**Hand-over note: robot for dry-cleaning solar panels**

I visited a maker of service gear for solar farms. It sells from a catalogue to contractors in dry regions, where dust costs yield and water is scarce. It wants a battery robot that a crew lifts onto a row of panels. The robot spans the row, travels along it and sweeps it dry.

**The row**
- Modules are 1,880 mm long and lie across the row; frames are 30 to 40 mm deep. Other module lengths will follow, project by project.
- Gaps between modules reach 25 mm, and neighbours stand up to 20 mm out of line.
- Rows tilt up to 50 degrees across, and climb up to 30 degrees along their length.

**Work**
- At least 1,500 m² an hour.
- Eight hours on a charge at 24 V, drawing 90 W at most on average.
- It stops by itself at the row's end, even with one sensor dead. It stays put on a slope without power, and must not slide off the row if it is knocked out of its track.
- The crew needs a stop button, and replaces worn cleaning parts on site with hand tools, without opening the drive.

**Handling**
- Two people carry it, one at each end, with 200 N each. It weighs 45 kg at most.
- It travels in one piece in a van rack of 2,500 x 450 x 650 mm.

**Environment**
- Sun, sand and rain, -20 to 60 °C, IP65.

**Making and price**
- 300 a year, at a middle price: contractors compare it with a crew and brooms, but a breakdown in the field costs them a day.
- The maker is a machining and fabrication shop. It can pay for simple tools, but not for large steel moulds. Two fitters do all the assembly.

---

## What the row asks of the machine

I budget 35 kg, but the pieces add up to about 39.5 kg, so I size the drive for 39.5 kg (387 N).

- **Climb of 30 degrees on an untilted row:** 194 N of weight, 15 N of brush drag and 9 N of rolling make 218 N. The bristles lift the robot by 29 N, so the travel wheels carry 387 x cos 30 - 29 = 306 N. They need a friction of 218 / 306 = 0.71.
- **The same climb on a row tilted by 50 degrees:** only 187 N is left on the travel wheels, while 257 N presses sideways on the row's upper edge.
- **A locked wheel:** the motor's peak torque goes into one shaft.

## One beam, two carriages that must stay square

A beam joins two like carriages. Each rolls on two travel wheels, and two guide wheels run beside the module frames.

| Choice | Taken | Rejected, and why |
|---|---|---|
| Drive | One gearmotor at each end, for travel and half the brush | One motor with a cross shaft ties the ends together, so it cannot correct skew. Separate brush motors mean two more motors, bridges and sets of leads |
| Brush | Two halves, meeting at a hanger | A single core would tie the two motors together again |
| Guide wheels | Driven | Idle ones leave 187 N to grip with: a friction of 1.17 |
| Beam | 80 x 40 mm, wall 2.5 | 40 x 40 mm sags 4.0 mm under 15 kg at mid-span; this one, with its screw lands, sags 2.0 mm, against 6 mm of bristle depth |

With driven guide wheels the steep row needs a friction of 218 / (187 + 257) = 0.49 over both ends together. End A has only its travel wheels to grip with there, and about 100 N on them. At the tread's 0.9 these pull 90 N of the 109 N that end A needs, so it slips and lags, and the controller then stops end B: a weak spot. It begins at about 40 degrees of tilt: with 15 N for half the brush's lift, the wheels there carry (100 + 15) x cos 40 / cos 50 - 15 = 122 N and pull 110 N. Question for the buyer: do rows that tilt by more than 40 degrees also climb by 30? If so, end A's guide wheels must stay driven and be sprung against their frame over the 26 mm of play, at the price of new corner gearboxes there. With 109 / 0.71 - 100 = 54 N they need no more friction than the untilted climb; to be tested.

The guide wheels stand 1,906 mm apart, which leaves 26 mm for modules out of line. The beam is sawn to length, so another module needs no new tool for it.

## Sweeping ahead while rolling forward

The brush should turn at 300 rpm and the wheels at 56 rpm, in opposite senses, so that dust is thrown ahead. From the motor's 200 rpm:

1. A chain, 18 to 12 teeth, drives the brush.
2. Gears, 20 to 58 teeth, slow the motion and reverse it.
3. A second chain, 12 to 22 teeth, drives both travel wheels.
4. Mitre gears in each corner block turn the guide wheel at the same speed.

The whole reduction is 3.54. Two idlers wrap the second chain 160 degrees round its driver, and an acetal shoe carries its lower strand.

| Item | Needs | Has |
|---|---|---|
| Motor, 30 degree climb | 109 N x 0.05 m / 3.54 / 0.9, plus 0.8 for the brush = 2.5 N m | 4.3 N m rated |
| Motor B pulling alone, if end A slips | 218 N x 0.05 / 3.54 / 0.9 + 0.8 = 4.2 N m | 4.3 N m rated |
| Brake, one end holding all | 194 x 0.05 / 3.54 = 2.7 N m | 4.5 N m |
| Wheel chain, wheel locked | 19.3 N m / 18.4 mm = 1,050 N | 8.9 kN breaking load |
| Wheel's nose bearing, 6003 | about 300 N | about 3 kN static |
| Countershaft's outer bearing, 6900, wheel locked | about 1.1 kN | about 1.3 kN static |

A locked wheel puts 10 x 3.54 x 0.9 = 32 N m into its shaft. In the 12 mm seat that is 94 MPa of torsion. With bending from chain and gears I estimate about 500 MPa, still to be tested. Hence quenched and tempered 420 bar, with a yield of 600 MPa.

## A brush that grows, and comes off on site

Ten nylon segments, 930 mm long together, sit on each hexagon core. A rise of 40 K lengthens them by about 3 mm, and damp adds more. The core is therefore 10 mm longer, and a wave spring keeps the stack closed. The spring can give 9 mm; whether damp stays within the 6 left is to be worked out.

A half-lap with two screws joins each half to its drive. With the screws out, the half slides 7 mm out of the hanger and drops. The drive stays shut. The robot must be off the row for this, standing on its hook with the bar propped level so that no wheel touches the ground, and the motors must first turn the laps to face down, since the brakes hold the brush. Brush and wheels then turn in the open, where at 300 rpm the bristles' tips would pass at 2 m/s. So when none of the six sensors sees a module, the controller must turn an end only while its button is held, start for A and return for B, and the brush at 10 rpm: 0.07 m/s. On the hook and the prop the ground lies over 320 mm below the sensors, which see 300 mm at most. The crew latches the stop button before anyone reaches for the screws, and the handbook must say so. The prop, 278 mm high under the bar, is not in the model yet, nor are this control and the handbook written.

The hanger's web is only 2.5 mm thick where the bristles pass. Splayed end tufts reach toward it and leave about 3 mm unswept, which their spread on the glass should close.

## Handles, and a catch on the uphill side

End A has a short bar, and end B a long hook that faces uphill. At 200 N each of the bar's two stays, of 16 x 1.5 mm tube, bends under 100 N x 125 mm: 55 MPa, against a yield of about 210.

In normal running the robot hangs from B's guide wheels. If these jump the frame, the hook's legs catch the edge after about 120 mm. End A's wheels have then left the row, and the brush bears on the glass. This should save the robot, but it cannot drive on. Whether legs and welds bear the slide, up to 387 x sin 50 x 0.12 = 36 J, is to be worked out.

## Pieces and how they are made

| Pieces | Material | Process, and what it asks |
|---|---|---|
| Beam | 6063-T6 | Own extrusion; two thick lands take the box screws |
| End plates | 6061-T6 | Milled; one piece sets the gear centres |
| Corner blocks | 6061-T6 | Own extrusion, bored; both travel seats in one set-up |
| Cartridges, hubs | 6061-T6 | Turned |
| Wheel shafts | Stainless 420 | Turned from tempered bar, keyseats milled |
| Tyres | EPDM | Pressed and cured on the hubs; a small mould |
| Sprockets, gears | C45 | Turned, toothed, hardened, ground in the bore |
| Covers | ASA | Vacuum formed; 3 degrees of draft, no steel mould |
| Handle and hook | Stainless 304 | Tube, sawn, notched and welded; vent holes |
| Cheeks, motor flanges | 5052-H32 | Laser cut |

I buy the gearmotors with brakes, chains, mitre gears, brush segments, bearings, seals, battery, sensors and both enclosures. The motor is a flat outer-rotor type, because its body has little length for 100 W. That narrows the choice of suppliers.

## Leads and the row's end

Leads leave the two boxes through glands in their floors and run inside the beam. Motor leads rise through grommets to plugs on the motors. Folds in the beam let a carriage be drawn off far enough to reach its sensor plugs.

Range sensors at the carriages' corners see the row's end about 67 mm ahead of the axles. A gap of 25 mm and 20 mm of braking leave 22 mm. Down 30 degrees, 275 + 24 - 194 = 105 N of braking at a grip of 0.9 takes 16 mm, but at 0.71 it takes 37 and leaves 5: on poorer grip the robot must descend slower. Two laser sensors at mid-beam are a second channel, 70 mm ahead.

## Assembly and service

Corner gearboxes and sprocket clusters are built on the bench, then bolted to each plate. The leads are drawn into the beam before the carriages slide on. Spigots are 0.6 mm under the beam's bore, so they enter a tight extrusion; side screws and angles then clamp the joint. Saddle, hanger, brush halves and boxes follow, and the battery is plugged in last. Chains are tightened by sliding the motor or the idlers.

## Check against the brief

| Target | Verdict |
|---|---|
| Frames of 30 to 40 mm | Met: guide wheels reach 59 mm below the glass |
| Gaps of 25 mm | A wheel dips 1.6 mm; to be tested on a climb |
| 20 mm out of line | There is room, 26 mm. On a tilted row the upper guide wheels must climb the step: to be tested |
| Other module lengths | Beam and cores are sawn to suit. The brush grows by 93 mm a half, so lengths between need other drive plugs. The rack takes 275 mm more; the added mass is to be checked against 200 N an end |
| 1,500 m²/h | Met: 17.7 m/min x 60 x 1.88 m = 2,000 m²/h |
| Tilt of 50 degrees | Missed on a 30 degree climb, where end A slips even at 0.9: put to the buyer. Motor B is then at its rating; its heat and the grip are to be tested |
| Climb of 30 degrees | To be tested: needs friction 0.71, tread specified at 0.9 on dust. At 0.6 an untilted row stops it at 25 degrees |
| 8 hours, 90 W | To be tested: estimate 74 W; 0.9 x 720 Wh / 74 W gives over 8.7 h on the level. Up 30 degrees it draws about (31 + 64) / 0.63 + 9 = 160 W: the mean up and down is to be worked out, and may ask for a larger pack |
| Stop at row's end, one sensor dead | Two channels; to be tested |
| Hold without power | Brakes suffice; grip to be tested |
| Not sliding off | Hook; to be tested |
| Stop button | Met: latching, two contacts |
| Brush change on site | Off the row, two screws free a half and a circlip its segments; turning the laps down under power is to be tested |
| 45 kg, 200 N an end | Mass met by sum: 39.5 kg. The ends average 194 N, but end A is nearer the boxes and comes close to 200 N; to be weighed, and the boxes moved toward mid-beam if it is over |
| Van rack | Met: 2,225 x 400 x 574 mm |
| IP65, -20 to 60 °C | To be tested |
| Middle price | Not costed; this and two fitters' hours for 300 a year must be worked out before release |

A trade-off I accept: the brush cannot turn without travel. Still open: there is no slip clutch, so a jam is left to the motor's current limit and the shafts. If these fail with a wheel locked, the limit must come down. The guide wheels are rigid, so the controller must stop the leading end at 1 degree of skew. The hook's toes end outside the frame and do not hold the robot down; the hook's test must show that its legs, which reach 313 mm below the glass, stay behind the edge.

The model that follows has no sprung guide wheels at end A. How their drive stays in mesh over 26 mm of travel is still to be worked out. This holds up its release only if rows that tilt by more than 40 degrees also climb by 30.

design.py (build123d, millimetres) builds the pieces and their assembly, and ends with product, the parts list, where each made piece names the folder of its shop programs. Part 1 of 4:

FILE: design.py
"""Row-spanning dry-cleaning robot for solar panels.

x runs along the beam from end A to end B, y along the row, z is normal to the glass.
Both carriages are alike. In a carriage X runs along the row, Y up from the end plate's
lower edge, and Z outward from the plate's inner face.
On a tilted row end B, with the hook, runs uphill: the robot hangs from B's guide wheels,
and the hook's legs catch the row's edge if these are lifted over it.
"""
from math import acos, asin, atan2, copysign, cos, degrees, dist, pi, radians, sin, sqrt, tan

from build123d import *


# ---------------------------------------------------------------- beam and end plates
SPAN = 2000  # the beam is sawn to each project's modules, here 1,880 long: that leaves 26 between the guide wheels for their offsets
PLATE_Z = 318  # lower edge of the end plates over the hook's toes
BEAM_W, BEAM_H, BEAM_R = 80, 40, 2
BEAM_WALL, LAND_W, LAND_T, LAND_Y = 2.5, 10, 5, 15  # wall, and two screw lands under the top
BEAM_UP = 148  # beam's middle over the plate's lower edge
BEAM_Z = PLATE_Z + BEAM_UP
BEAM_TOP = BEAM_Z + BEAM_H / 2
MOTOR_SLOTS_X, SPARE_SLOT_X = {"A": -848, "B": 890}, -923
SLOT_L, SLOT_W = 42, 12
DRAIN_D, DRAINS = 6, (8, 82)  # in the beam's floor, from either plate; the first goes through the spigot too

PLATE_W, PLATE_H, PLATE_T = 400, 255, 15
SHOULDER_H, WAIST_W, TOP_W = 100, 256, 160
TOP_R, WAIST_R, EDGE_R = 18, 22, 5
FLOOR_T, POCKET_R = 8, 10  # pocket in the plate's outer face
POCKET = [(-88, 24), (-24, 24), (-24, 86), (24, 86), (24, 24), (88, 24), (88, 130), (66, 232), (-66, 232), (-88, 130)]
SPIGOT_L, SPIGOT_WALL, SPIGOT_FLOOR = 70, 12, 6
SPIGOT_PLAY = 0.6  # milled to size all round, so it enters a bore that is extruded as much as 0.5 under
SPIGOT_W, SPIGOT_H = BEAM_W - 2 * BEAM_WALL - SPIGOT_PLAY, BEAM_H - 2 * BEAM_WALL - SPIGOT_PLAY
SPIGOT_HOLES = [(a * 31, b * 10) for a in (-1, 1) for b in (-1, 1)]
SPIGOT_LEAD_IN, SPIGOT_PINS = 1, [(-31, 0), (31, 0)]  # two dowels clock each carriage on its spigot
SPIGOT_PIN_D, SPIGOT_PIN_L, SPIGOT_PIN_IN = 5, 16, 9
BULKHEAD_X, BULKHEAD_L, BULKHEAD_H, BULKHEAD_OUT = 13, 15, 7, 12  # two sealed sockets take the sensor leads through each plate
CLIP_UP, LEAD_CLIPS = 3, [(50, BEAM_UP, FLOOR_T, 0), (104, 100, PLATE_T, -40)]  # clips that keep those leads off the chains: x, y, z, angle
PLATE_SLOT_X, PLATE_SLOT_UP, PLATE_SLOT_W, PLATE_SLOT_DEPTH = (82, 106), 122, 5, 2  # under each angle, with a screw at its outer end
SMALL_SCREWS = [(e * x, y) for e in (-1, 1) for x, y in ((190, 70), (190, 87), (PLATE_SLOT_X[1], PLATE_SLOT_UP))]
SMALL_THREAD = 9.5  # blind
CHEEK_T, CHEEK_L = 6, 78
CHEEK = [(0, 19), (-CHEEK_L, 19), (-CHEEK_L, -26), (-28, -32), (-22, -46), (0, -62)]
SIDE_SCREWS = [(20, 0), (58, -8), (58, 8)]  # from the plate and from the beam's middle, through angle, cheek and beam wall
ANGLE_L, ANGLE_B, ANGLE_H, ANGLE_T = 70, 60, 38, 4
ANGLE_X = BEAM_W / 2 + CHEEK_T
ANGLE_HOLES = [(26, -10), (26, 10)]

# ---------------------------------------------------------------- covers
COVER_FROM, COVER_TO, COVER_CORNER = PLATE_T + 2, 80, 22
COVER_WALL = 2.3  # the least that forming leaves of a sheet of 4
COVER_DRAFT = 3  # the sides lean in so that they leave the tool
COVER_SLOPE = tan(radians(COVER_DRAFT))
COVER_SEAL_W, COVER_SEAL_T, BLOCK_SEAL_W, HUG = 4, 3, 7, 1  # sponge, squeezed to 2 under the rim, and hugging the corner blocks
POST, WALL_POST_L, COVER_SCREW_Z = 12, 45, 54  # posts under the cover screws
FACE_POST_L = COVER_TO - COVER_WALL - PLATE_T
POST_IN = round(COVER_WALL + (PLATE_T + WALL_POST_L - COVER_FROM) * COVER_SLOPE + POST / 2 + 0.05, 1)
TOP_POSTS = [(a * 46, PLATE_H - POST_IN) for a in (-1, 1)]
SIDE_POSTS = [(a * 187, 47) for a in (-1, 1)]
SIDE_POST_W, SIDE_POST_T, SIDE_SCREW_ANGLE = 14, 10, 30  # the side screws stand on the cover's round corners
FACE_POSTS = [(a * 97, BEAM_UP) for a in (-1, 1)]
VALVE_HOLE, VALVES = 6, [(66, 8), (-66, 52)]  # duckbill drains in the cover's floor, one for each way of tilt: X, and from the rim

# ---------------------------------------------------------------- wheels and corner gearboxes
WHEEL_D, WHEEL_W, HUB_D = 100, 58, 84  # a soft tread, 50 Shore A, specified to grip dusty frames with a friction of 0.9
HUB_BORE, HUB_WEB, HUB_RECESS, PULLER_R = 78, 22, 2, 33
HUB_POCKET_D, HUB_POCKET_DEPTH, HUB_POCKETS = 22, 14, [(27 * cos(a), 27 * sin(a)) for a in map(radians, range(0, 360, 60))]  # they leave six ribs
WHEEL_X, AXLE_UP, GUIDE_Z = 135, 45, 3  # where travel and guide axes meet
# Lengths along either shaft count from that point toward its wheel.
BLOCK_FACE, WHEEL_FROM = 45, 51
SEAT_FROM = WHEEL_FROM + WHEEL_W - HUB_WEB
SEAT_TO = WHEEL_FROM + WHEEL_W - HUB_RECESS - 0.5
BLOCK_W, BLOCK_TOP, BLOCK_BACK, EAR_W, EAR_T = 64, 30, 37, 92, 8
EAR_HOLES = [(a * 40, b) for a in (-1, 1) for b in (-33, 20)]
ROOM_D, ROOM_BACK, ROOM_TOP = 45, 26, 12  # greased room of the mitre gears
GREASE_AT, GREASE_DEPTH = (-18, -20), 24  # a screw in each side of the block, to fill and to vent it: Y from the axle, Z
CARTRIDGE_D, CARTRIDGE_FLANGE, CARTRIDGE_T, CARTRIDGE_PCD = 44, 64, 5, 55
CARTRIDGE_FROM, CARTRIDGE_TO, INNER_BEARING, NOSE_BEARING = 35, 86, 37, 69
CARTRIDGE_HOLES = [(CARTRIDGE_PCD / 2 * cos(a), CARTRIDGE_PCD / 2 * sin(a)) for a in map(radians, (45, 135, 225, 315))]
MITRE_M, MITRE_Z, MITRE_FACE, MITRE_FROM, MITRE_TO = 2, 20, 9, 14, 32  # ordered with the hub faced to this mounting distance
SHIM_T = 0.5  # behind each mitre gear; chosen to set the mesh
JOURNAL_D, COLLAR_D, SEAT_D, SLIDE_FIT = 17, 21, 12, 0.02  # the wheel sits on the journal's full diameter
K5, GLUE_PLAY = 0.01, 0.04  # over size under a turning inner ring; under size in a seat with retaining compound
RING_GRIP = 0.01  # N7 seats in the sprockets, for outer rings that turn; the rings that stand still lie in H7 seats
KEY, KEY_DEPTH, KEY_TOP, KEY_L, LONG_KEY_L = 4, 2.5, 7.8, 16, 30  # DIN 6885 on a shaft of 12
BIG_KEY, BIG_KEY_DEPTH, BIG_KEY_UP = 5, 3, 2.3  # DIN 6885 on the shafts of 14 and 17
END_THREAD, WHEEL_THREAD = 13, 16  # M5 in the shafts' ends, and M6 under a wheel
# Sealed (2RS) bearings: bore, diameter, width, and the shoulders of both rings
BEARINGS = {"6003": (17, 35, 10, 22.8, 23.4), "6002": (15, 32, 9, 20.4, 21), "6001": (12, 28, 8, 17.1, 17.7),
            "6901": (12, 24, 6, 15.8, 16.4), "6900": (10, 22, 6, 13.8, 14.4)}

# ---------------------------------------------------------------- chain case
PITCH, ROLLER_D, TOOTH_W, CHAIN_PIN_D, CHAIN_PIN_L = 9.525, 6.35, 5.3, 3.28, 13.5  # ISO 606 06B-1
MOTOR_TEETH, SMALL_TEETH, WHEEL_TEETH = 18, 12, 22
SMALL_HUB_D = 26  # beside 12 teeth, within the shroud diameter of ISO 606: the link plates pass clear of it
GEAR_M, PINION_Z, GEAR_Z, BACKLASH = 1.5, 20, 58, 0.12
BRUSH_UP = 55
MOTOR_UP = BRUSH_UP + 147.4  # 46 links
COUNTER_UP = BRUSH_UP + GEAR_M * (PINION_Z + GEAR_Z) / 2
# Two idlers wrap the wheel chain 160 degrees round its driver; their studs slide 8 down, and take up 21 mm of it
IDLERS, IDLER_SLOT, IDLER_PILOT = [(e * 45, 68.2) for e in (-1, 1)], 9, 12
IDLER_SLOTS = [(x, y + 1 - IDLER_SLOT / 2) for x, y in IDLERS]
IDLER_FROM, IDLER_TO, IDLER_FOOT_D = 42, 62, 38
O_RING_D, O_RING_CORD, O_RING_ROOM = 32, 2, 1.5  # under an idler's foot; it rings the slot at every setting
# A crowned shoe carries the lower strand; its crown is the arc of a wheel of 200 teeth
SHOE_TEETH, SHOE_LIFT, SHOE_W, SHOE_FROM, SHOE_TO, LINK_H = 200, 23.5, 96, 6, 62, 8.2
SHOE_HOLES = [(-38, 11.3), (38, 11.3)]
BRUSH_CHAIN_Z, GEAR_FROM, GEAR_W, WHEEL_CHAIN_Z = 24, 34, 10, 54  # planes of the drive
STUD_D, STUD_TO, STUD_HUB_D, STUD_FOOT_D = 10, 57, 34, 28
MOTOR_SQ, MOTOR_L, MOTOR_CAP_D, MOTOR_CAP_L = 56, 54, 48, 22
MOTOR_SEAM = 20  # from the face, between gear head and motor
MOTOR_PILOT, MOTOR_NOSE, MOTOR_SHAFT_D = 36, 24, 14  # the nose with the output bearings reaches through the plate
MOTOR_LEADS = {"motor": (-11, 7), "hall": (10, 5)}  # across the beam, and diameter; they plug into the rear cap, in the open
MOTOR_JACKS, JACK_BASE = {"motor": 12, "hall": 8}, 6  # IEC 61076-2 M12 and M8 sockets
MOTOR_HOLES = [(a * 21, b * 21) for a in (-1, 1) for b in (-1, 1)]
FLANGE_W, FLANGE_T, FLANGE_DOWN, FLANGE_SIDE, FLANGE_UP = 120, 5, 32, 28, 36
FLANGE_SLOT = 9  # the motor slides 8.5 up on its screws, and takes up 17 mm of the brush chain
MOTOR_SLOT_UP = FLANGE_SLOT / 2 - 0.5
MOTOR_SEAL_D, MOTOR_SEAL_T, MOTOR_RECESS = 62, 3, 2  # sponge round the nose, squeezed in a recess of the plate
FLANGE_HOLES = [(a * 51, b) for a in (-1, 1) for b in (-10, 21)]

# ---------------------------------------------------------------- brush and middle saddle
# Filaments of 0.25 reach 6 past the glass. Some 36,000 touch it with 0.8 mN each: they lift the robot by 29 N,
# and at a friction of 0.5 they drag with 15 N, or 0.5 N m on each half
BRUSH_D, SLEEVE_D, ROWS, SEGMENT_L, SEGMENTS, BRUSH_GAP = 132, 44, 6, 93, 10, 20
TUFTS, TUFT_T = 24, 2.2
TUFT_LEAN = 11.2  # degrees; the end tufts lean outward, and leave 3 at the hanger, which their splay on the glass closes
CORE_AF, CORE_BORE, PLUG_D, PLUG_L = 30, 23, 24, 32  # hexagon core
STACK_L, STACK_ROOM = SEGMENTS * SEGMENT_L, 10  # the core is longer by what nylon grows in sun and damp
CORE_L = STACK_L + STACK_ROOM
CORE_TO = BRUSH_GAP / 2 + CORE_L - SPAN / 2
SPRING_D, SPRING_BORE, SPRING_FREE, SPRING_FITTED = 44, 35, 20, 13  # a wave spring presses the stack together; it is solid at 4
STACK_WASHER, STACK_WASHER_T = CORE_TO - STACK_ROOM + SPRING_FITTED, 1
STACK_CLIP, STACK_GROOVE, CLIP_T = STACK_WASHER + STACK_WASHER_T, 28.6, 1.5  # circlip DIN 471 30
COLLAR_TO = STACK_CLIP + 4
STUB_FLANGE_D, STUB_FLANGE_T, STUB_NECK_D, STUB_JOURNAL_D, PIN_D, PIN_IN = 36, 1.5, 20, 15, 6, 16
# A half-lap couples each half to its drive stub. With its two screws out, the half slides out of the hanger and drops
LAP_TO, LAP_SLIDE, TONGUE_T, STUB_HEAD_TO = -15, 7.5, 9, -12
STUB_FROM, TONGUE_TO = COLLAR_TO + LAP_SLIDE, LAP_TO - LAP_SLIDE
LAP_HOLES = [(a * 6.5, (STUB_FROM + TONGUE_TO) / 2) for a in (-1, 1)]
BRUSH_BEARING = -2  # stands out of the plate and centres the cap
CAP_D, CAP_T, CAP_PCD = 56, 11, 45
CAP_HOLES = [(CAP_PCD / 2 * cos(a), CAP_PCD / 2 * sin(a)) for a in map(radians, (45, 135, 225, 315))]
SADDLE_W, SADDLE_L, SADDLE_H, SADDLE_T = 45, 194, 58, 2.5
SADDLE_HOLES = (-84, -72, 72, 84)
BEND_SLOT_X, BEND_SLOT_W, BEND_SLOT_L = 7.5, 3, 9  # two slots across each bend
HANGER_T, HANGER_HUB_R, HANGER_W = 15, 19, 180
HANGER_WEB, HANGER_WEB_R, HANGER_PLAY = 2.5, BRUSH_D / 2 + 7, 0.5  # thinned where the bristles pass
HANGER_TOP = BEAM_UP - BRUSH_UP + BEAM_H / 2
GRIP_L, GRIP_W, GRIP_T, GRIP_GAP, GRIP_X = 12, 14, 3, 2.5, 28  # two rubber pads, squeezed under the beam by the saddle's screws
CRADLE_UP = HANGER_TOP - BEAM_H - GRIP_GAP
EYE_W, EYE_T, EYE_H, EYE_DOWN, EYE_SCREW_X, EYE_SCREW_DOWN = 38, 20, 46, 12, 12, 20
EYE_LEAD_X, EYE_LEAD_DOWN, EYE_RECESS = 14, 33, 4.5
EYE_TOE, EYE_WINDOW_D, EYE_WINDOW_IN = 40, 10, 5  # the beam leaves the underside outward, and meets the glass 70 ahead of the axles

# ---------------------------------------------------------------- range sensors and plugs
# One at each corner of a plate looks down and outward at the module frame, 67 or more ahead of the axle
RANGE_AT, RANGE_DOWN, RANGE_TOE = (188.5, 14), 25, 15
RANGE_D, RANGE_NOSE, RANGE_L, RANGE_OUTLET = 12, 4, 26, (13, 10)  # the outlet of its plug: along the axis, and from it
JACK_D, JACK_L, LEAD_PLUG_D, LEAD_PLUG_L, GROMMET_HOLE = 8, 7, 10, 28, 11  # M8 plugs, which pass every hole on their way
POWER_PLUG_D, POWER_PLUG_L = 15, 38  # M12
MOTOR_OUTLET = (23, 22)  # of the right-angle plugs at end B, whose slot lies close behind the motor

# ---------------------------------------------------------------- boxes
BOX_L, BOX_W, BOX_R, BOX_WALL, BOX_DRAFT = 234, 150, 5, 3, 1
CONTROL_X, CONTROL_H, FLAT_LID_T = -666, 70, 3
BATTERY_X, BATTERY_H, DEEP_LID_H = -363, 61, 18
BOSS_D, BOSS_IN = 11, 6.5
SEAL_T, LID_GAP = 1.5, 1  # the enclosures' own sponge seals; the lids seat on the collars of the inserts
BREATHER_AT, BREATHER_HOLE = (-103, 45), 4  # in each floor, under a membrane
LID_HOLES = [(a * (BOX_L / 2 - BOSS_IN), b * (BOX_W / 2 - BOSS_IN)) for a in (-1, 0, 1) for b in (-1, 1)]
DECK_FROM, DECK_TO, DECK_W, DECK_T = -778, -251, 78, 5
BOX_Z = BEAM_TOP + DECK_T
FLOOR_HOLES = [(a, b * LAND_Y) for a in (-72, 58) for b in (-1, 1)]
DECK_HOLES = [(-498, b * LAND_Y) for b in (-1, 1)]
# All leads leave the boxes' floors through glands, screwed from inside into the deck over a sealing washer; their long threads line the beam's holes.
# Each one's place, thread (EN 62444), width across flats, height, and the hole under it in the beam
GLAND_X, GLAND_Y, BATTERY_LEAD_X, GLAND_THREAD, GLAND_PITCH = 90, 18, -100, 15, 1.5
GLANDS = {"Signal gland": ((CONTROL_X + GLAND_X, GLAND_Y), 32, 34, 27, 33), "Power gland": ((CONTROL_X + GLAND_X, -GLAND_Y), 25, 27, 24, 26),
          "Battery gland": ((BATTERY_X + BATTERY_LEAD_X, 0), 16, 18, 20, 17)}
SIGNAL_RING, POWER_RING = 8.2, 4.8  # on which the holes of their inserts lie
BOND_SCREW, TERMINAL_L, TERMINAL_T, TERMINAL_BARREL = FLOOR_HOLES[0], 15, 0.8, 3.6  # this floor screw bonds the board to the beam
PACK_SOCKET_UP, PACK_SOCKET_Y, SWITCH_SOCKET_Y = 42, -42, 24
STOP_AT, STOP_D = (86, 38), 22.3  # on the near wall: along the box, over its bottom
BUTTONS_AT, BUTTON_D = [(-82, 35), (-44, 35)], 19.2
SOCKETS_AT, SOCKET_D = [(-22, 33), (28, 33)], 20.2  # M20 x 1.5
SWITCH_AT, SWITCH_D = (50, 46), 12.2
STOP_L, BUTTON_L, SOCKET_L, SWITCH_L = 40, 20, 14, 22  # behind their flanges
PACK_L, PACK_W, PACK_H, PACK_X, SHIELD_TAB_W = 192, 122, 66, 12, 64
PAD_T, LID_PAD_T, PAD_W, PAD_GAP, SHIELD_T = 7, 3, 11, 5, 1  # sponge under and over the pack, squeezed to 5 and 2
BOARD_L, BOARD_W, BOARD_T, BOARD_AT, BOARD_UP = 160, 104, 1.6, (-12, 8), 10
BOARD_HOLES = [(a * 75.5, b * 47.5) for a in (-1, 0, 1) for b in (-1, 1)]
PLUG_TOP = 12  # where a lead leaves its plug
# Middle of each keyed socket on the board
BOARD_SOCKETS = {"battery": (33.9, 0), "motor A": (46, 29.5), "motor B": (46, -29.5), "hall A": (13, 47), "hall B": (13, -47),
                 "stop": (63, -47), "start": (-70, -36), "return": (-56, -36), "frame": (-60, -46), "charge": (-8, 0), "service": (-62, 44),
                 "range A1": (27, 47), "range B2": (37, 47), "eye 2": (47, 47), "range A2": (27, -47), "range B1": (37, -47), "eye 1": (47, -47)}

# ---------------------------------------------------------------- bar and hook
TUBE_D, TUBE_WALL, STAY_D, RUNG_D, VENT_D = 18, 1.5, 16, 14, 4
FOOT_W, FOOT_T, FOOT_UP, FOOT_DOWN = 156, 5, 22, 45
FOOT_HOLES = [(a, 12) for a in (-56, -20, 20, 56)]
STAY_X, STAY_DOWN = 30, 31
BAR_L, BAR_OUT = 340, 125
HOOK_W, HOOK_OUT, TOE_L = 250, 82, 108
LEG_L = PLATE_Z - STAY_DOWN - TUBE_D / 2
RUNGS = (72, 184)  # over the toes
PURGE_AT, PURGE_D = 89, 3.3  # a screw in the upper rung shuts the hole through which the frame is purged for welding

CORE = {3: 2.5, 4: 3.3, 5: 4.2, 6: 5.0, 8: 6.75}  # tap drills
CLEAR = {3: 3.4, 4: 4.5, 5: 5.5, 6: 6.6}
BASE = (Align.CENTER, Align.CENTER, Align.MIN)


# ================================================================ features that many pieces share
def half_section(rows):
    """Corners (radius, z) of a turned piece from rows (diameter, z) or (diameter, z, chamfer)."""
    points = []
    for k, (d, z, *chamfer) in enumerate(rows):
        here = Vector(d / 2, z)
        if chamfer:
            for other in (rows[k - 1], rows[(k + 1) % len(rows)]):
                p = here + (Vector(other[0] / 2, other[1]) - here).normalized() * chamfer[0]
                points.append((p.X, p.Y))
        else:
            points.append((here.X, here.Y))
    return points


def turned(rows):
    with BuildSketch(Plane.XZ) as section:
        Polygon(*half_section(rows), align=None)
    return section.sketch


def rounded(points, radii):
    """A flat outline with a radius at each corner."""
    with BuildSketch() as shape:
        with BuildLine():
            Polyline(*points, close=True)
        make_face()
        for p, r in zip(points, radii):
            if r:
                fillet(shape.vertices().sort_by_distance((*p, 0))[0], r)
    face = shape.sketch.face()
    return face if face.normal_at().Z > 0 else -face


def aim(at, toward):
    return Location(Plane(at, z_dir=toward))


def on(points, z, toward=(0, 0, 1)):
    return [aim((x, y, z), toward) for x, y in points]


def tapped(places, d, depth):
    """Blind threads, drilled three pitches deeper."""
    with Locations(*places):
        Hole(d / 2, depth)
        Hole(CORE[d] / 2, depth + 3 * (d - CORE[d]))


def drilled(places, d, depth=None):
    with Locations(*places):
        Hole(d / 2, depth)


def keyseat(shaft_d, z, length, width=KEY, depth=KEY_DEPTH):
    with BuildSketch(Plane((shaft_d / 2 - depth, 0, z), x_dir=(0, 0, 1), z_dir=(1, 0, 0))) as seat:
        SlotOverall(length, width)
    extrude(seat.sketch, depth + 1, mode=Mode.SUBTRACT)


def keyway(top=KEY_TOP, width=KEY):
    with Locations((top / 2, 0)):
        Box(top, width, 300, mode=Mode.SUBTRACT)


def polar(r, angle):
    return r * cos(angle), r * sin(angle)


def pitch_r(teeth):
    return PITCH / 2 / sin(pi / teeth)


def tip_d(teeth):
    return round(2 * pitch_r(teeth) + PITCH / 2, 1)


def sprocket_gap(teeth):
    """One gap: the roller's seat, and flanks struck from the rollers beside it."""
    r, seat, step = pitch_r(teeth), ROLLER_D / 2 + 0.125, 2 * pi / teeth
    here, beside = Vector(r, 0), Vector(*polar(r, step))
    back = (here - beside).normalized()
    flank = [beside + back.rotate(Axis.Z, a) * (PITCH - seat) for a in (0, 20, 40)]
    other = [Vector(p.X, -p.Y) for p in flank]
    with BuildSketch() as gap:
        with BuildLine():
            ThreePointArc(other[0], (r - seat, 0), flank[0])
            ThreePointArc(*flank)
            Line(flank[2], other[2])
            ThreePointArc(*other)
        make_face()
    return gap.sketch


def sprocket_teeth(teeth, z):
    gap = sprocket_gap(teeth)
    with BuildSketch(Plane.XY.offset(z)) as gaps:
        with PolarLocations(0, teeth):
            add(gap)
    extrude(gaps.sketch, TOOTH_W / 2 + 0.3, both=True, mode=Mode.SUBTRACT)


def tooth_rim(teeth, z):
    """Rows of a sprocket's rim, with the lead-in that takes the chain."""
    d, w = tip_d(teeth), TOOTH_W / 2
    return [(d - 5, z - w), (d, z - w + 0.8), (d, z + w - 0.8), (d - 5, z + w)]


def involute_gap(module, teeth, backlash):
    """Points on one flank of a tooth gap (radius, angle from the gap's middle), from the root to past the tip."""
    r = module * teeth / 2
    base, root, tip = r * cos(radians(20)), r - 1.25 * module, r + 1.25 * module
    roll = lambda radius: tan(acos(base / radius)) - acos(base / radius)
    half = lambda radius: pi / 2 / teeth + backlash / 2 / r + roll(max(radius, base)) - roll(r)
    start = max(base, root + 0.2)
    return [(radius, half(radius)) for radius in (root, start, (start + tip) / 2, tip)]


def spur_teeth(teeth, z0, z1):
    left = [polar(r, a) for r, a in involute_gap(GEAR_M, teeth, BACKLASH)]
    right = [(x, -y) for x, y in left]
    with BuildSketch() as gap:
        with BuildLine():
            Polyline(right[1], right[0], left[0], left[1])
            ThreePointArc(*left[1:])
            Line(left[3], right[3])
            ThreePointArc(*right[1:])
        make_face()
    with BuildSketch(Plane.XY.offset(z0)) as gaps:
        with PolarLocations(0, teeth):
            add(gap.sketch)
    extrude(gaps.sketch, z1 - z0, dir=(0, 0, 1), mode=Mode.SUBTRACT)


# ================================================================ frame
def beam_section():
    w, h, land = BEAM_W / 2 - BEAM_WALL, BEAM_H / 2 - BEAM_WALL, BEAM_H / 2 - LAND_T
    a, b = LAND_Y + LAND_W / 2, LAND_Y - LAND_W / 2
    top = [(w, h), (a + 2, h), (a, land), (b, land), (b - 2, h)]
    inside = rounded([(w, -h), *top, *[(-x, y) for x, y in top[::-1]], (-w, -h)], [0.5] * 12)
    with BuildSketch() as section:
        RectangleRounded(BEAM_W, BEAM_H, BEAM_R)
        add(inside, mode=Mode.SUBTRACT)
    return section.sketch


BOX_SCREWS = [(x + a, b) for x in (CONTROL_X, BATTERY_X) for a, b in FLOOR_HOLES]
BEAM_SLOTS = [SPARE_SLOT_X, *MOTOR_SLOTS_X.values()]
BEAM_SIDE_HOLES = [(e * (SPAN / 2 - d), z) for e in (-1, 1) for d, z in SIDE_SCREWS]
BEAM_DRAINS = [(e * (SPAN / 2 - d), 0) for e in (-1, 1) for d in DRAINS]
EYE_LEAD_Z = BEAM_H / 2 + SADDLE_T - EYE_LEAD_DOWN


def make_beam():
    with BuildPart() as beam:
        extrude(Plane.YZ * beam_section(), SPAN / 2, both=True)
        with BuildSketch(Plane.XY.offset(BEAM_H / 2)):
            with Locations(*[(x, 0) for x in BEAM_SLOTS]):
                SlotOverall(SLOT_L, SLOT_W, rotation=90)
            for at, *_, hole in GLANDS.values():
                with Locations(at):
                    Circle(hole / 2)
        extrude(amount=-LAND_T - 1, mode=Mode.SUBTRACT)
        drilled(on(BOX_SCREWS + DECK_HOLES, BEAM_H / 2), 5, LAND_T + 1)
        drilled([aim((x, 0, z), (0, 1, 0)) for x, z in BEAM_SIDE_HOLES], CLEAR[6])
        drilled([aim((-side * EYE_LEAD_X, side * BEAM_W / 2, EYE_LEAD_Z), (0, side, 0)) for side in (-1, 1)], GROMMET_HOLE, BEAM_WALL + 1)
        drilled(on(BEAM_DRAINS, -BEAM_H / 2, (0, 0, -1)), DRAIN_D, BEAM_WALL + 1)
    return beam.part


def plate_outline(inset=0, edge_r=EDGE_R):
    """The carriage's outline: a wide sill with two shoulders, and a tower for the motor."""
    lean = atan2((WAIST_W - TOP_W) / 2, PLATE_H - SHOULDER_H)
    shift = inset * (1 / cos(lean) - tan(lean))
    side = [(PLATE_W / 2 - inset, inset), (PLATE_W / 2 - inset, SHOULDER_H - inset),
            (WAIST_W / 2 - shift, SHOULDER_H - inset), (TOP_W / 2 - shift, PLATE_H - inset)]
    radii = [edge_r, edge_r, WAIST_R + inset, TOP_R - inset]
    return rounded(side + [(-x, y) for x, y in side[::-1]], radii + radii[::-1])


def block_notches(more):
    with BuildSketch() as notches:
        with Locations((-WHEEL_X, 0), (WHEEL_X, 0)):
            RectangleRounded(BLOCK_W + 2 * more, 2 * (AXLE_UP + BLOCK_TOP + more), 1)
        with Locations(*[(a * WHEEL_X + b * (BLOCK_W / 2 - 2.5), AXLE_UP + BLOCK_TOP - 2.5) for a in (-1, 1) for b in (-1, 1)]):
            Circle(4.25 + more)  # room for the cutter at the block's corners
    return notches.sketch


def plate_pocket():
    return rounded(POCKET, [POCKET_R] * len(POCKET))


PLATE_M6 = [(e * WHEEL_X + x, AXLE_UP + y) for e in (-1, 1) for x, y in EAR_HOLES] + FOOT_HOLES + \
           [(e * (ANGLE_X + x), BEAM_UP + y) for e in (-1, 1) for x, y in ANGLE_HOLES]
FLANGE_SCREWS = [(x, MOTOR_UP + y) for x, y in FLANGE_HOLES]
PLATE_M5 = FLANGE_SCREWS + SHOE_HOLES
PLATE_M4 = [(x, BRUSH_UP + y) for x, y in CAP_HOLES]
PLATE_POSTS = TOP_POSTS + SIDE_POSTS + FACE_POSTS
PLATE_SPIGOT = [(x, BEAM_UP + y) for x, y in SPIGOT_HOLES]
PLATE_PINS = [(x, BEAM_UP + y) for x, y in SPIGOT_PINS]
BULKHEADS = [(e * BULKHEAD_X, BEAM_UP) for e in (-1, 1)]
BRUSH_LIP_D, MOTOR_HOLE_D, BRUSH_SEAT_TO = 26, MOTOR_PILOT + 1, BRUSH_BEARING + BEARINGS["6002"][2]


def range_place(e):
    """Where a range sensor's axis meets the plate's inner face: Z runs back into the case, X the way its lead leaves."""
    back = Vector(0, 0, 1).rotate(Axis.X, -RANGE_DOWN).rotate(Axis.Y, -e * RANGE_TOE)
    return Location(Plane((e * RANGE_AT[0], RANGE_AT[1], 0), x_dir=back.cross(Vector(1, e * 0.45, 0)), z_dir=back))


def make_end_plate():
    with BuildPart() as plate:
        extrude(plate_outline(), PLATE_T)
        extrude(block_notches(0.25), PLATE_T, mode=Mode.SUBTRACT)
        extrude(Pos(0, 0, FLOOR_T) * plate_pocket(), PLATE_T, mode=Mode.SUBTRACT)
        with BuildSketch():
            with Locations(*IDLER_SLOTS):
                SlotCenterToCenter(IDLER_SLOT, IDLER_PILOT + 0.2, rotation=90)
            with Locations((0, MOTOR_UP + MOTOR_SLOT_UP)):
                SlotCenterToCenter(FLANGE_SLOT, MOTOR_HOLE_D, rotation=90)
        extrude(amount=PLATE_T, mode=Mode.SUBTRACT)
        with BuildSketch():
            with Locations((0, MOTOR_UP + MOTOR_SLOT_UP)):
                SlotCenterToCenter(FLANGE_SLOT, MOTOR_SEAL_D + 1, rotation=90)
        extrude(amount=MOTOR_RECESS, mode=Mode.SUBTRACT)
        with BuildSketch():
            with Locations(*[(e * sum(PLATE_SLOT_X) / 2, PLATE_SLOT_UP) for e in (-1, 1)]):
                SlotCenterToCenter(PLATE_SLOT_X[1] - PLATE_SLOT_X[0], PLATE_SLOT_W)
        extrude(amount=PLATE_SLOT_DEPTH, mode=Mode.SUBTRACT)
        for points, d in ((PLATE_M6, 6), (PLATE_M5, 5), (PLATE_M4, 4), (PLATE_POSTS, CLEAR[5]), (PLATE_SPIGOT, CLEAR[6]),
                          ([(0, COUNTER_UP)], STUD_D), (PLATE_PINS, SPIGOT_PIN_D), (BULKHEADS, SWITCH_D)):
            drilled(on(points, 0), d)
        tapped(on(SMALL_SCREWS, 0, (0, 0, -1)), 4, SMALL_THREAD)
        drilled([range_place(e) * Pos(0, 0, RANGE_L) for e in (-1, 1)], RANGE_D, RANGE_L + RANGE_NOSE)
        with Locations(aim((0, BRUSH_UP, 0), (0, 0, -1))):
            CounterSinkHole(BEARINGS["6002"][1] / 2, BEARINGS["6002"][1] / 2 + 0.5, BRUSH_SEAT_TO, 90)
            Hole(BRUSH_LIP_D / 2)
    return plate.part


def spigot_section(stock=0):
    w, h = SPIGOT_W / 2, SPIGOT_H / 2
    side = [(w + stock, -h - stock), (w + stock, h + stock), (w - SPIGOT_WALL, h + stock), (w - SPIGOT_WALL, SPIGOT_FLOOR - h)]
    return rounded(side + [(-x, y) for x, y in side[::-1]], [1.5, 1.5, 0.5, 4, 4, 0.5, 1.5, 1.5] if stock else [1.5, 1.5, 0, 4, 4, 0, 1.5, 1.5])


def make_beam_spigot():
    with BuildPart() as spigot:
        with BuildSketch():
            RectangleRounded(SPIGOT_W, SPIGOT_H, 1.5)
        extrude(amount=-SPIGOT_L)
        chamfer(spigot.edges().group_by(Axis.Z)[0], SPIGOT_LEAD_IN)
        extrude(spigot_section(), -SPIGOT_L, mode=Mode.INTERSECT)
        tapped(on(SPIGOT_HOLES, 0), 6, 14)
        drilled(on(SPIGOT_PINS, 0), SPIGOT_PIN_D, SPIGOT_PIN_IN + 2)
        with Locations(*on(SPIGOT_PINS, -SPIGOT_PIN_IN - 2, (0, 0, -1))):  # the drill's point
            Cone(SPIGOT_PIN_D / 2, 0, 1.5, align=BASE, mode=Mode.SUBTRACT)
        drilled([aim((0, y, -d), (1, 0, 0)) for d, y in SIDE_SCREWS], 6)
        drilled([aim((0, -SPIGOT_H / 2, -DRAINS[0]), (0, -1, 0))], DRAIN_D, SPIGOT_FLOOR + 1)
    return spigot.part


def make_beam_cheek():
    with BuildPart() as cheek:
        extrude(rounded(CHEEK, [1, 3, 3, 6, 10, 1]), CHEEK_T)
        drilled(on([(-d, y) for d, y in SIDE_SCREWS], 0), CLEAR[6])
    return cheek.part


ANGLE_POST = (FACE_POSTS[1][0] - ANGLE_X, 0)


def make_beam_angle():
    with BuildPart() as angle:
        with BuildSketch(Plane.XZ):
            Polygon((0, 0), (0, -ANGLE_L), (ANGLE_T, -ANGLE_L), (ANGLE_T, -ANGLE_T), (ANGLE_B, -ANGLE_T), (ANGLE_B, 0), align=None)
        extrude(amount=ANGLE_H / 2, both=True)
        drilled([aim((0, y, -d), (1, 0, 0)) for d, y in SIDE_SCREWS], CLEAR[6])
        drilled(on(ANGLE_HOLES, 0), CLEAR[6])
        drilled(on([ANGLE_POST], 0), CLEAR[5])
    return angle.part


def cover_body(inset, below=0):
    """The cover as a solid, or with inset the room inside it; below carries it on past the rim."""
    z0, z1 = COVER_FROM - below, COVER_TO - inset
    with BuildPart() as body:
        extrude(Pos(0, 0, z0) * plate_outline(inset - below * COVER_SLOPE, 0), z1 - z0, taper=COVER_DRAFT)
        face = body.faces().sort_by(Axis.Z)[-1]
        fillet([face.edges().sort_by(Axis.X)[k] for k in (0, -1)], COVER_CORNER - inset)
        crown = [f for f in body.faces() if abs(f.normal_at().Y) < 1e-4 and f.center().Z > z0 + 1]
        rim = [e for f in crown for e in f.edges() if e.center().Z > z0 + 1 and sum(e in g.edges() for g in crown) == 1]
        fillet(rim, EDGE_R - inset)
    return body.part


COVER_LEAN = (COVER_SCREW_Z - COVER_FROM) * COVER_SLOPE
CORNER_Z = COVER_TO - COVER_CORNER
CORNER_X = PLATE_W / 2 - (CORNER_Z - COVER_FROM) * COVER_SLOPE - COVER_CORNER / cos(radians(COVER_DRAFT))
SIDE_WAY = polar(1, radians(SIDE_SCREW_ANGLE))
COVER_SCREWS = [((x, PLATE_H - COVER_LEAN, COVER_SCREW_Z), (0, 1, 0)) for x, y in TOP_POSTS] + \
               [((e * (CORNER_X + COVER_CORNER * SIDE_WAY[0]), y, CORNER_Z + COVER_CORNER * SIDE_WAY[1]), (e * SIDE_WAY[0], 0, SIDE_WAY[1]))
                for e, (x, y) in zip((-1, 1), SIDE_POSTS)] + \
               [((x, y, COVER_TO), (0, 0, 1)) for x, y in FACE_POSTS]
COVER_NOTCH_W, COVER_NOTCH_TO = BLOCK_W + 1.6, BLOCK_BACK + 0.8


def sill_place(x, inside=0):
    """At the rim of the cover's lower wall: Y runs along the wall from the rim, Z out of the cover."""
    return Location(Plane((x, inside, COVER_FROM), x_dir=(1, 0, 0), z_dir=(0, -1, COVER_SLOPE)))


VALVE_PLACES = [sill_place(x) * Pos(0, along) for x, along in VALVES]


def make_cover():
    outside, inside = cover_body(0), cover_body(COVER_WALL, 2)
    with BuildPart() as cover:
        add(outside)
        add(inside, mode=Mode.SUBTRACT)
        with BuildSketch(Plane.XZ):
            with Locations((-WHEEL_X, 0), (WHEEL_X, 0)):
                RectangleRounded(COVER_NOTCH_W, 2 * COVER_NOTCH_TO, 4)
        extrude(amount=8, both=True, mode=Mode.SUBTRACT)
        drilled([aim(p, n) * Pos(0, 0, 1) for p, n in COVER_SCREWS], CLEAR[4], 5)
        drilled([at * Pos(0, 0, 1) for at in VALVE_PLACES], VALVE_HOLE, 5)
    return cover.part


def make_cover_gasket():
    outer, inner, top = plate_outline(), plate_outline(COVER_SEAL_W, 1), AXLE_UP + BLOCK_TOP
    blocks, collars = ([Pos(x, 0) * Rectangle(BLOCK_W + 2 * more, 2 * (top + more)) for x in (-WHEEL_X, WHEEL_X)] for more in (-HUG, BLOCK_SEAL_W))
    with BuildPart() as gasket:
        extrude(outer - blocks - (inner - collars), COVER_SEAL_T)
    return gasket.part


def make_block_seal():
    """Shuts the gap between the cover's notch and a corner block."""
    back = BLOCK_BACK - COVER_FROM
    with BuildPart() as seal:
        with BuildSketch():
            RectangleRounded(BLOCK_W + 2 * BLOCK_SEAL_W, 2 * (back + BLOCK_SEAL_W), 5)
            RectangleRounded(BLOCK_W - 2 * HUG, 2 * (back - HUG), 4 - HUG, mode=Mode.SUBTRACT)
            split(bisect_by=Plane.ZX.offset(1.2))
        extrude(amount=COVER_SEAL_T)
    return seal.part


SIDE_POST_CENTRE = (CORNER_X - SIDE_POSTS[1][0], CORNER_Z - PLATE_T)
SIDE_POST_R = COVER_CORNER - COVER_WALL - 0.3
SIDE_POST_HOLE = (SIDE_POST_CENTRE[0] + SIDE_POST_R * SIDE_WAY[0], SIDE_POST_CENTRE[1] + SIDE_POST_R * SIDE_WAY[1], SIDE_POST_T / 2)


def side_post_outline():
    """Stands on y = 0; its head follows the cover's corner."""
    with BuildSketch() as outline:
        with Locations(SIDE_POST_CENTRE):
            Circle(SIDE_POST_R)
            Rectangle(2 * SIDE_POST_R, SIDE_POST_CENTRE[1], align=(Align.CENTER, Align.MAX))
        Rectangle(SIDE_POST_W, 2 * COVER_TO, mode=Mode.INTERSECT)
    return outline.sketch


def make_side_post():
    with BuildPart() as post:
        extrude(side_post_outline(), SIDE_POST_T)
        tapped([aim((0, 0, SIDE_POST_T / 2), (0, -1, 0))], 5, END_THREAD)
        drilled([aim(SIDE_POST_HOLE, (*SIDE_WAY, 0))], 4)
    return post.part


def make_wall_post():
    with BuildPart() as post:
        Box(POST, POST, WALL_POST_L, align=BASE)
        tapped([aim((0, 0, 0), (0, 0, -1))], 5, END_THREAD)
        drilled([aim((0, 0, COVER_SCREW_Z - PLATE_T), (0, 1, 0))], 4)
    return post.part


def make_face_post():
    with BuildPart() as post:
        Box(POST, POST, FACE_POST_L, align=BASE)
        tapped([aim((0, 0, 0), (0, 0, -1))], 5, END_THREAD)
        tapped([Pos(0, 0, FACE_POST_L)], 4, 10)
    return post.part


# ================================================================ corner gearbox and wheels
def block_section():
    """Across the guide shaft: the body, and two ears that bear on the plate."""
    w, front = BLOCK_W / 2, GUIDE_Z - BLOCK_FACE
    side = [(w, front), (w, -EAR_T), (EAR_W / 2, -EAR_T), (EAR_W / 2, 0), (w, 0), (w, BLOCK_BACK)]
    radii = [3, 2, 1, 0.5, 0, 4]
    return rounded(side + [(-x, y) for x, y in side[::-1]], radii + radii[::-1])


BLOCK_LIP_D, BORE_6001, BLOCK_BEARING_TO = 22, BEARINGS["6001"][1], ROOM_BACK + BEARINGS["6001"][2]
BLOCK_SEAT_TO = BLOCK_BEARING_TO + 0.8  # this bearing floats
GREASE_PLACES = [aim((e * BLOCK_W / 2, *GREASE_AT), (e, 0, 0)) for e in (-1, 1)]
TO_TRAVEL, TO_GUIDE = Pos(0, 0, GUIDE_Z) * Rot(0, 180, 0), Pos(0, 0, GUIDE_Z) * Rot(90, 0, 0)


def make_corner_block():
    with BuildPart() as block:
        extrude(Plane.XZ.offset(-BLOCK_TOP) * block_section(), BLOCK_TOP + BLOCK_FACE)
        front, bottom = (to * Pos(0, 0, BLOCK_FACE) for to in (TO_TRAVEL, TO_GUIDE))
        with Locations(front):
            CounterSinkHole(ROOM_D / 2, ROOM_D / 2 + 0.5, BLOCK_FACE - GUIDE_Z + ROOM_BACK, 90)
            CounterBoreHole(BLOCK_LIP_D / 2, BORE_6001 / 2, BLOCK_FACE - GUIDE_Z + BLOCK_SEAT_TO)
        with Locations(aim((0, 0, ROOM_BACK), (0, 0, -1))):
            CounterSinkHole(BORE_6001 / 2, BORE_6001 / 2 + 0.5, 1, 90)
        with Locations(bottom):
            CounterSinkHole(ROOM_D / 2, ROOM_D / 2 + 0.5, BLOCK_FACE - ROOM_TOP, 90)
        tapped([face * Pos(x, y) for face in (front, bottom) for x, y in CARTRIDGE_HOLES], 4, 10)
        drilled(on(EAR_HOLES, 0), CLEAR[6])
        drilled(GREASE_PLACES, 6, END_THREAD + 1)
        drilled(GREASE_PLACES, CORE[6], GREASE_DEPTH)
    return block.part


# The nose bearing alone locates each shaft, between a shoulder and a circlip; the shaft's other bearing floats.
SEAL_BORE, SEAL_D, SEAL_W, CLIP_GROOVE = 20, 30, 5, 37  # lip seal 20 x 30 x 5, circlip DIN 472 35
BORE_6003, WIDTH_6003 = BEARINGS["6003"][1:3]
NOSE_SHOULDER, CLIP_FROM = NOSE_BEARING + WIDTH_6003, NOSE_BEARING - CLIP_T - 0.1
CARTRIDGE = [(BORE_6003, CARTRIDGE_FROM, 0.5), (ROOM_D - 0.04, CARTRIDGE_FROM, 0.5), (ROOM_D - 0.04, BLOCK_FACE),
             (CARTRIDGE_FLANGE, BLOCK_FACE, 0.5), (CARTRIDGE_FLANGE, BLOCK_FACE + CARTRIDGE_T, 0.5), (CARTRIDGE_D, BLOCK_FACE + CARTRIDGE_T),
             (CARTRIDGE_D, CARTRIDGE_TO, 1), (SEAL_D, CARTRIDGE_TO, 0.5), (SEAL_D, NOSE_SHOULDER), (BORE_6003, NOSE_SHOULDER),
             (BORE_6003, NOSE_BEARING), (CLIP_GROOVE, NOSE_BEARING), (CLIP_GROOVE, CLIP_FROM), (BORE_6003, CLIP_FROM)]


def make_bearing_cartridge():
    with BuildPart() as cartridge:
        revolve(turned(CARTRIDGE), Axis.Z)
        drilled(on(CARTRIDGE_HOLES, 0), CLEAR[4])
    return cartridge.part


SEAT, JOURNAL, WHEEL_SEAT, MITRE_SHOULDER = SEAT_D - SLIDE_FIT, JOURNAL_D + K5, JOURNAL_D - SLIDE_FIT, MITRE_TO + SHIM_T
WHEEL_END = [(COLLAR_D, NOSE_BEARING), (JOURNAL, NOSE_BEARING), (JOURNAL, NOSE_SHOULDER - 0.5), (WHEEL_SEAT, NOSE_SHOULDER - 0.3),
             (WHEEL_SEAT, SEAT_TO, 0.5), (0, SEAT_TO)]
SPROCKET_TO = WHEEL_CHAIN_Z + TOOTH_W / 2 + 1
TRAVEL_FROM = GUIDE_Z - SPROCKET_TO + 0.5
TRAVEL_SHAFT = [(0, TRAVEL_FROM), (SEAT, TRAVEL_FROM, 0.5), (SEAT, MITRE_SHOULDER), (COLLAR_D, MITRE_SHOULDER, 0.3), *WHEEL_END]
GUIDE_SHAFT = [(0, MITRE_FROM + 0.5), (SEAT, MITRE_FROM + 0.5, 0.5), (SEAT, MITRE_SHOULDER), (JOURNAL, MITRE_SHOULDER, 0.3),
               (JOURNAL, INNER_BEARING + WIDTH_6003), (COLLAR_D, INNER_BEARING + WIDTH_6003), *WHEEL_END]
MITRE_KEY_Z, SPROCKET_KEY_Z, WHEEL_KEY_Z = MITRE_TO - KEY_L / 2 - 0.3, GUIDE_Z - WHEEL_CHAIN_Z + 6.5, SEAT_FROM + KEY_L / 2 + 1.5
GUIDE_KEYS, TRAVEL_KEYS = (MITRE_KEY_Z,), (SPROCKET_KEY_Z, MITRE_KEY_Z)


def wheel_shaft(rows, keys):
    with BuildPart() as shaft:
        revolve(turned(rows), Axis.Z)
        for z in keys:
            keyseat(SEAT_D, z, KEY_L)
        keyseat(JOURNAL_D, WHEEL_KEY_Z, KEY_L, BIG_KEY, BIG_KEY_DEPTH)
        tapped([aim((0, 0, rows[0][1]), (0, 0, -1))], 5, END_THREAD)
        tapped([Pos(0, 0, SEAT_TO)], 6, WHEEL_THREAD)
    return shaft.part


def make_travel_shaft():
    return wheel_shaft(TRAVEL_SHAFT, TRAVEL_KEYS)


def make_guide_shaft():
    return wheel_shaft(GUIDE_SHAFT, GUIDE_KEYS)


SPACER_FROM = GUIDE_Z - ROOM_BACK
SPACER = [(12.2, SPACER_FROM, 0.3), (16, SPACER_FROM, 0.3), (16, MITRE_FROM, 0.3), (12.2, MITRE_FROM, 0.3)]


def make_shaft_spacer():
    with BuildPart() as spacer:
        revolve(turned(SPACER), Axis.Z)
    return spacer.part


SLEEVE = [(JOURNAL_D + 0.1, NOSE_SHOULDER, 0.3), (SEAL_BORE, NOSE_SHOULDER, 0.5), (SEAL_BORE, SEAT_FROM, 0.3), (JOURNAL_D + 0.1, SEAT_FROM, 0.3)]


def make_seal_sleeve():
    """The lip runs on it, and the wheel's end screw clamps the nose bearing through it."""
    with BuildPart() as sleeve:
        revolve(turned(SLEEVE), Axis.Z)
    return sleeve.part


WHEEL_TO, HUB_KEY_TOP = WHEEL_FROM + WHEEL_W, JOURNAL_D / 2 + BIG_KEY_UP
HUB = [(HUB_BORE, WHEEL_FROM, 0.5), (HUB_D, WHEEL_FROM, 0.3), (HUB_D, WHEEL_TO, 0.3), (23, WHEEL_TO), (23, WHEEL_TO - HUB_RECESS),
       (JOURNAL_D, WHEEL_TO - HUB_RECESS), (JOURNAL_D, SEAT_FROM, 0.3), (HUB_BORE, SEAT_FROM)]
PULLER_HOLES = [(0, -PULLER_R), (0, PULLER_R)]

def make_wheel_hub():
    with BuildPart() as hub:
        revolve(turned(HUB), Axis.Z)
        keyway(HUB_KEY_TOP, BIG_KEY)
        drilled(on(PULLER_HOLES, 0), 5)
        drilled(on(HUB_POCKETS, SEAT_FROM, (0, 0, -1)), HUB_POCKET_D, HUB_POCKET_DEPTH)
    return hub.part


def make_guide_hub():
    """Its cup opens upward, so the pockets go through: sand and rain drop out under the seal. A puller hooks into them."""
    with BuildPart() as hub:
        revolve(turned(HUB), Axis.Z)
        keyway(HUB_KEY_TOP, BIG_KEY)
        drilled(on(HUB_POCKETS, 0), HUB_POCKET_D)
    return hub.part


def make_tyre():
    with BuildPart() as tyre:
        with Locations((0, 0, WHEEL_FROM + 0.3)):
            Cylinder(WHEEL_D / 2, WHEEL_W - 0.6, align=BASE)
        fillet(tyre.edges().filter_by(GeomType.CIRCLE), 3)
        Hole(HUB_D / 2)
    return tyre.part


def make_mitre_gear():
    cone, k = MITRE_M * MITRE_Z / sqrt(2), sqrt(0.5)
    heel = lambda up, across=0: Vector((cone + up) * k, across, (cone - up) * k)
    toe = 1 - MITRE_FACE / cone
    tip, root = heel(MITRE_M), heel(-1.25 * MITRE_M - 1)
    rows = [(SEAT_D, MITRE_FROM), (2 * root.X * toe - 3, MITRE_FROM), (2 * root.X * toe, root.Z * toe), (2 * tip.X * toe, tip.Z * toe),
            (2 * tip.X, tip.Z), (2 * root.X, root.Z), (26, root.Z + 1), (26, MITRE_TO, 0.5), (SEAT_D, MITRE_TO)]
    flank = [polar(r, a) for r, a in involute_gap(MITRE_M, MITRE_Z * sqrt(2), 0.2)]
    outline = [heel(x - cone, y) for x, y in flank] + [heel(x - cone, -y) for x, y in flank[::-1]]
    gap = Solid.make_loft([Wire.make_polygon([p * f for p in outline]) for f in (toe - 0.02, 1.03)], True)
    with BuildPart() as gear:
        revolve(turned(rows), Axis.Z)
        with PolarLocations(0, MITRE_Z):
            add(gap, mode=Mode.SUBTRACT)
        keyway()
    return gear.part


# ================================================================ chain case
def hub_sprocket(teeth, bore, hub_d, z0, z, z1):
    """Rows of a sprocket with its teeth at z, on a hub from z0 to z1."""
    return [(bore, z0, 0.3), (hub_d, z0, 0.3), (hub_d, z - TOOTH_W / 2), *tooth_rim(teeth, z), (hub_d, z + TOOTH_W / 2), (hub_d, z1, 0.3), (bore, z1, 0.3)]


# The motor's sprocket counts from the end of its hub, which points outward.
MOTOR_SHOULDER, MOTOR_HUB_L, MOTOR_KEY_TOP = BRUSH_CHAIN_Z - TOOTH_W / 2 - 1, 20, MOTOR_SHAFT_D / 2 + BIG_KEY_UP
MOTOR_SPROCKET_TO = BRUSH_CHAIN_Z + MOTOR_HUB_L
MOTOR_SPROCKET = hub_sprocket(MOTOR_TEETH, MOTOR_SHAFT_D, 28, 0, MOTOR_HUB_L, MOTOR_SPROCKET_TO - MOTOR_SHOULDER)
BRUSH_SPROCKET = hub_sprocket(SMALL_TEETH, SEAT_D, 20, BRUSH_SEAT_TO, BRUSH_CHAIN_Z, GEAR_FROM - 1)
WHEEL_SPROCKET = hub_sprocket(WHEEL_TEETH, SEAT_D, 24, BLOCK_BACK + 1, WHEEL_CHAIN_Z, SPROCKET_TO)
BORE_6900, WIDTH_6900 = BEARINGS["6900"][1] - RING_GRIP, BEARINGS["6900"][2]
GEAR_SEAT = STUD_HUB_D - GLUE_PLAY  # a press here would close the bearing under it
STUD_SPROCKET = [(BORE_6900, GEAR_FROM, 0.3), (GEAR_SEAT, GEAR_FROM, 0.5), (GEAR_SEAT, GEAR_FROM + GEAR_W), (38, GEAR_FROM + GEAR_W),
                 (38, GEAR_FROM + GEAR_W + 2), (SMALL_HUB_D, GEAR_FROM + GEAR_W + 2), (SMALL_HUB_D, WHEEL_CHAIN_Z - TOOTH_W / 2), *tooth_rim(SMALL_TEETH, WHEEL_CHAIN_Z),
                 (BORE_6900, WHEEL_CHAIN_Z + TOOTH_W / 2, 0.3), (BORE_6900, STUD_TO - WIDTH_6900 - 0.1), (18, STUD_TO - WIDTH_6900 - 0.1),
                 (18, GEAR_FROM + WIDTH_6900), (BORE_6900, GEAR_FROM + WIDTH_6900)]
PINION_TO = GEAR_FROM + GEAR_W + 1
PINION = [(SEAT_D, GEAR_FROM - 1, 0.3), (GEAR_M * (PINION_Z + 2), GEAR_FROM - 1, 0.5), (GEAR_M * (PINION_Z + 2), PINION_TO, 0.5), (SEAT_D, PINION_TO, 0.3)]
GEAR = [(STUD_HUB_D, GEAR_FROM, 0.3), (GEAR_M * (GEAR_Z + 2), GEAR_FROM, 0.5), (GEAR_M * (GEAR_Z + 2), GEAR_FROM + GEAR_W, 0.5), (STUD_HUB_D, GEAR_FROM + GEAR_W, 0.5)]
GEAR_HOLE_D, GEAR_HOLES = 15, [polar(29.5, radians(a)) for a in range(30, 360, 60)]  # lightening holes
GEAR_KEY_L = 8
STUD = [(0, 1), (STUD_D - SLIDE_FIT, 1, 0.5), (STUD_D - SLIDE_FIT, FLOOR_T), (STUD_FOOT_D, FLOOR_T, 0.3), (STUD_FOOT_D, FLOOR_T + 5, 0.5),
        (19, FLOOR_T + 5), (19, GEAR_FROM - 2, 1), (13, GEAR_FROM - 2), (13, GEAR_FROM), (STUD_D - 0.01, GEAR_FROM), (STUD_D - 0.01, STUD_TO, 0.5), (0, STUD_TO)]
IDLER_SEATS = (IDLER_FROM + WIDTH_6900, IDLER_TO - WIDTH_6900 - 0.1)
IDLER_SPROCKET = [*hub_sprocket(SMALL_TEETH, BORE_6900, SMALL_HUB_D, IDLER_FROM, WHEEL_CHAIN_Z, IDLER_TO - 0.1),
                  (BORE_6900, IDLER_SEATS[1]), (18, IDLER_SEATS[1]), (18, IDLER_SEATS[0]), (BORE_6900, IDLER_SEATS[0])]
IDLER_STUD = [(0, 1), (IDLER_PILOT - 0.1, 1, 0.5), (IDLER_PILOT - 0.1, FLOOR_T), (O_RING_D, FLOOR_T, 0.3), (O_RING_D, FLOOR_T + O_RING_ROOM),
              (IDLER_FOOT_D, FLOOR_T + O_RING_ROOM, 0.3), (IDLER_FOOT_D, FLOOR_T + 6, 0.5), (19, FLOOR_T + 6), (19, IDLER_FROM - 2, 1),
              (13, IDLER_FROM - 2), (13, IDLER_FROM), (STUD_D - 0.01, IDLER_FROM), (STUD_D - 0.01, IDLER_TO, 0.5), (0, IDLER_TO)]
STUD_THREAD, TIP_THREAD = 20, 12


def keyed_sprocket(rows, teeth, z, top=KEY_TOP, width=KEY):
    with BuildPart() as sprocket:
        revolve(turned(rows), Axis.Z)
        sprocket_teeth(teeth, z)
        keyway(top, width)
    return sprocket.part


def make_motor_sprocket():
    return keyed_sprocket(MOTOR_SPROCKET, MOTOR_TEETH, MOTOR_HUB_L, MOTOR_KEY_TOP, BIG_KEY)


def make_brush_sprocket():
    return keyed_sprocket(BRUSH_SPROCKET, SMALL_TEETH, BRUSH_CHAIN_Z)


def make_wheel_sprocket():
    return keyed_sprocket(WHEEL_SPROCKET, WHEEL_TEETH, WHEEL_CHAIN_Z)


SPROCKET_RING = [(12.2, BLOCK_BEARING_TO, 0.3), (16, BLOCK_BEARING_TO, 0.3), (16, BLOCK_BACK + 1, 0.3), (12.2, BLOCK_BACK + 1, 0.3)]


def make_sprocket_ring():
    with BuildPart() as ring:
        revolve(turned(SPROCKET_RING), Axis.Z)
    return ring.part


def make_stud_sprocket():
    """Carries the gear on the countershaft, and drives the wheel chain."""
    with BuildPart() as sprocket:
        revolve(turned(STUD_SPROCKET), Axis.Z)
        sprocket_teeth(SMALL_TEETH, WHEEL_CHAIN_Z)
        keyseat(STUD_HUB_D, GEAR_FROM + GEAR_W / 2, GEAR_KEY_L)
    return sprocket.part


def make_pinion():
    with BuildPart() as pinion:
        revolve(turned(PINION), Axis.Z)
        spur_teeth(PINION_Z, GEAR_FROM - 1, PINION_TO)
        keyway()
    return pinion.part


def make_gear():
    with BuildPart() as gear:
        revolve(turned(GEAR), Axis.Z)
        spur_teeth(GEAR_Z, GEAR_FROM, GEAR_FROM + GEAR_W)
        keyway(KEY_TOP + (STUD_HUB_D - SEAT_D) / 2)
        drilled(on(GEAR_HOLES, 0), GEAR_HOLE_D)
    return gear.part


def make_idler_sprocket():
    with BuildPart() as sprocket:
        revolve(turned(IDLER_SPROCKET), Axis.Z)
        sprocket_teeth(SMALL_TEETH, WHEEL_CHAIN_Z)
    return sprocket.part


def stud(rows, clamp_screw):
    with BuildPart() as piece:
        revolve(turned(rows), Axis.Z)
        tapped([aim((0, 0, rows[0][1]), (0, 0, -1))], clamp_screw, STUD_THREAD)
        tapped([Pos(0, 0, rows[-1][1])], 6, TIP_THREAD)
    return piece.part


def make_stud():
    return stud(STUD, 6)


def make_idler_stud():
    return stud(IDLER_STUD, 8)


SHOE_CENTRE = (0, SHOE_LIFT - pitch_r(SHOE_TEETH))


def shoe_outline():
    with BuildSketch() as outline:
        with Locations(SHOE_CENTRE):
            Circle(pitch_r(SHOE_TEETH) - LINK_H / 2 - 0.1)
        with Locations((0, SHOE_FROM)):
            Rectangle(SHOE_W, SHOE_LIFT, align=(Align.CENTER, Align.MIN), mode=Mode.INTERSECT)
        fillet(outline.vertices(), 2)
    return outline.sketch
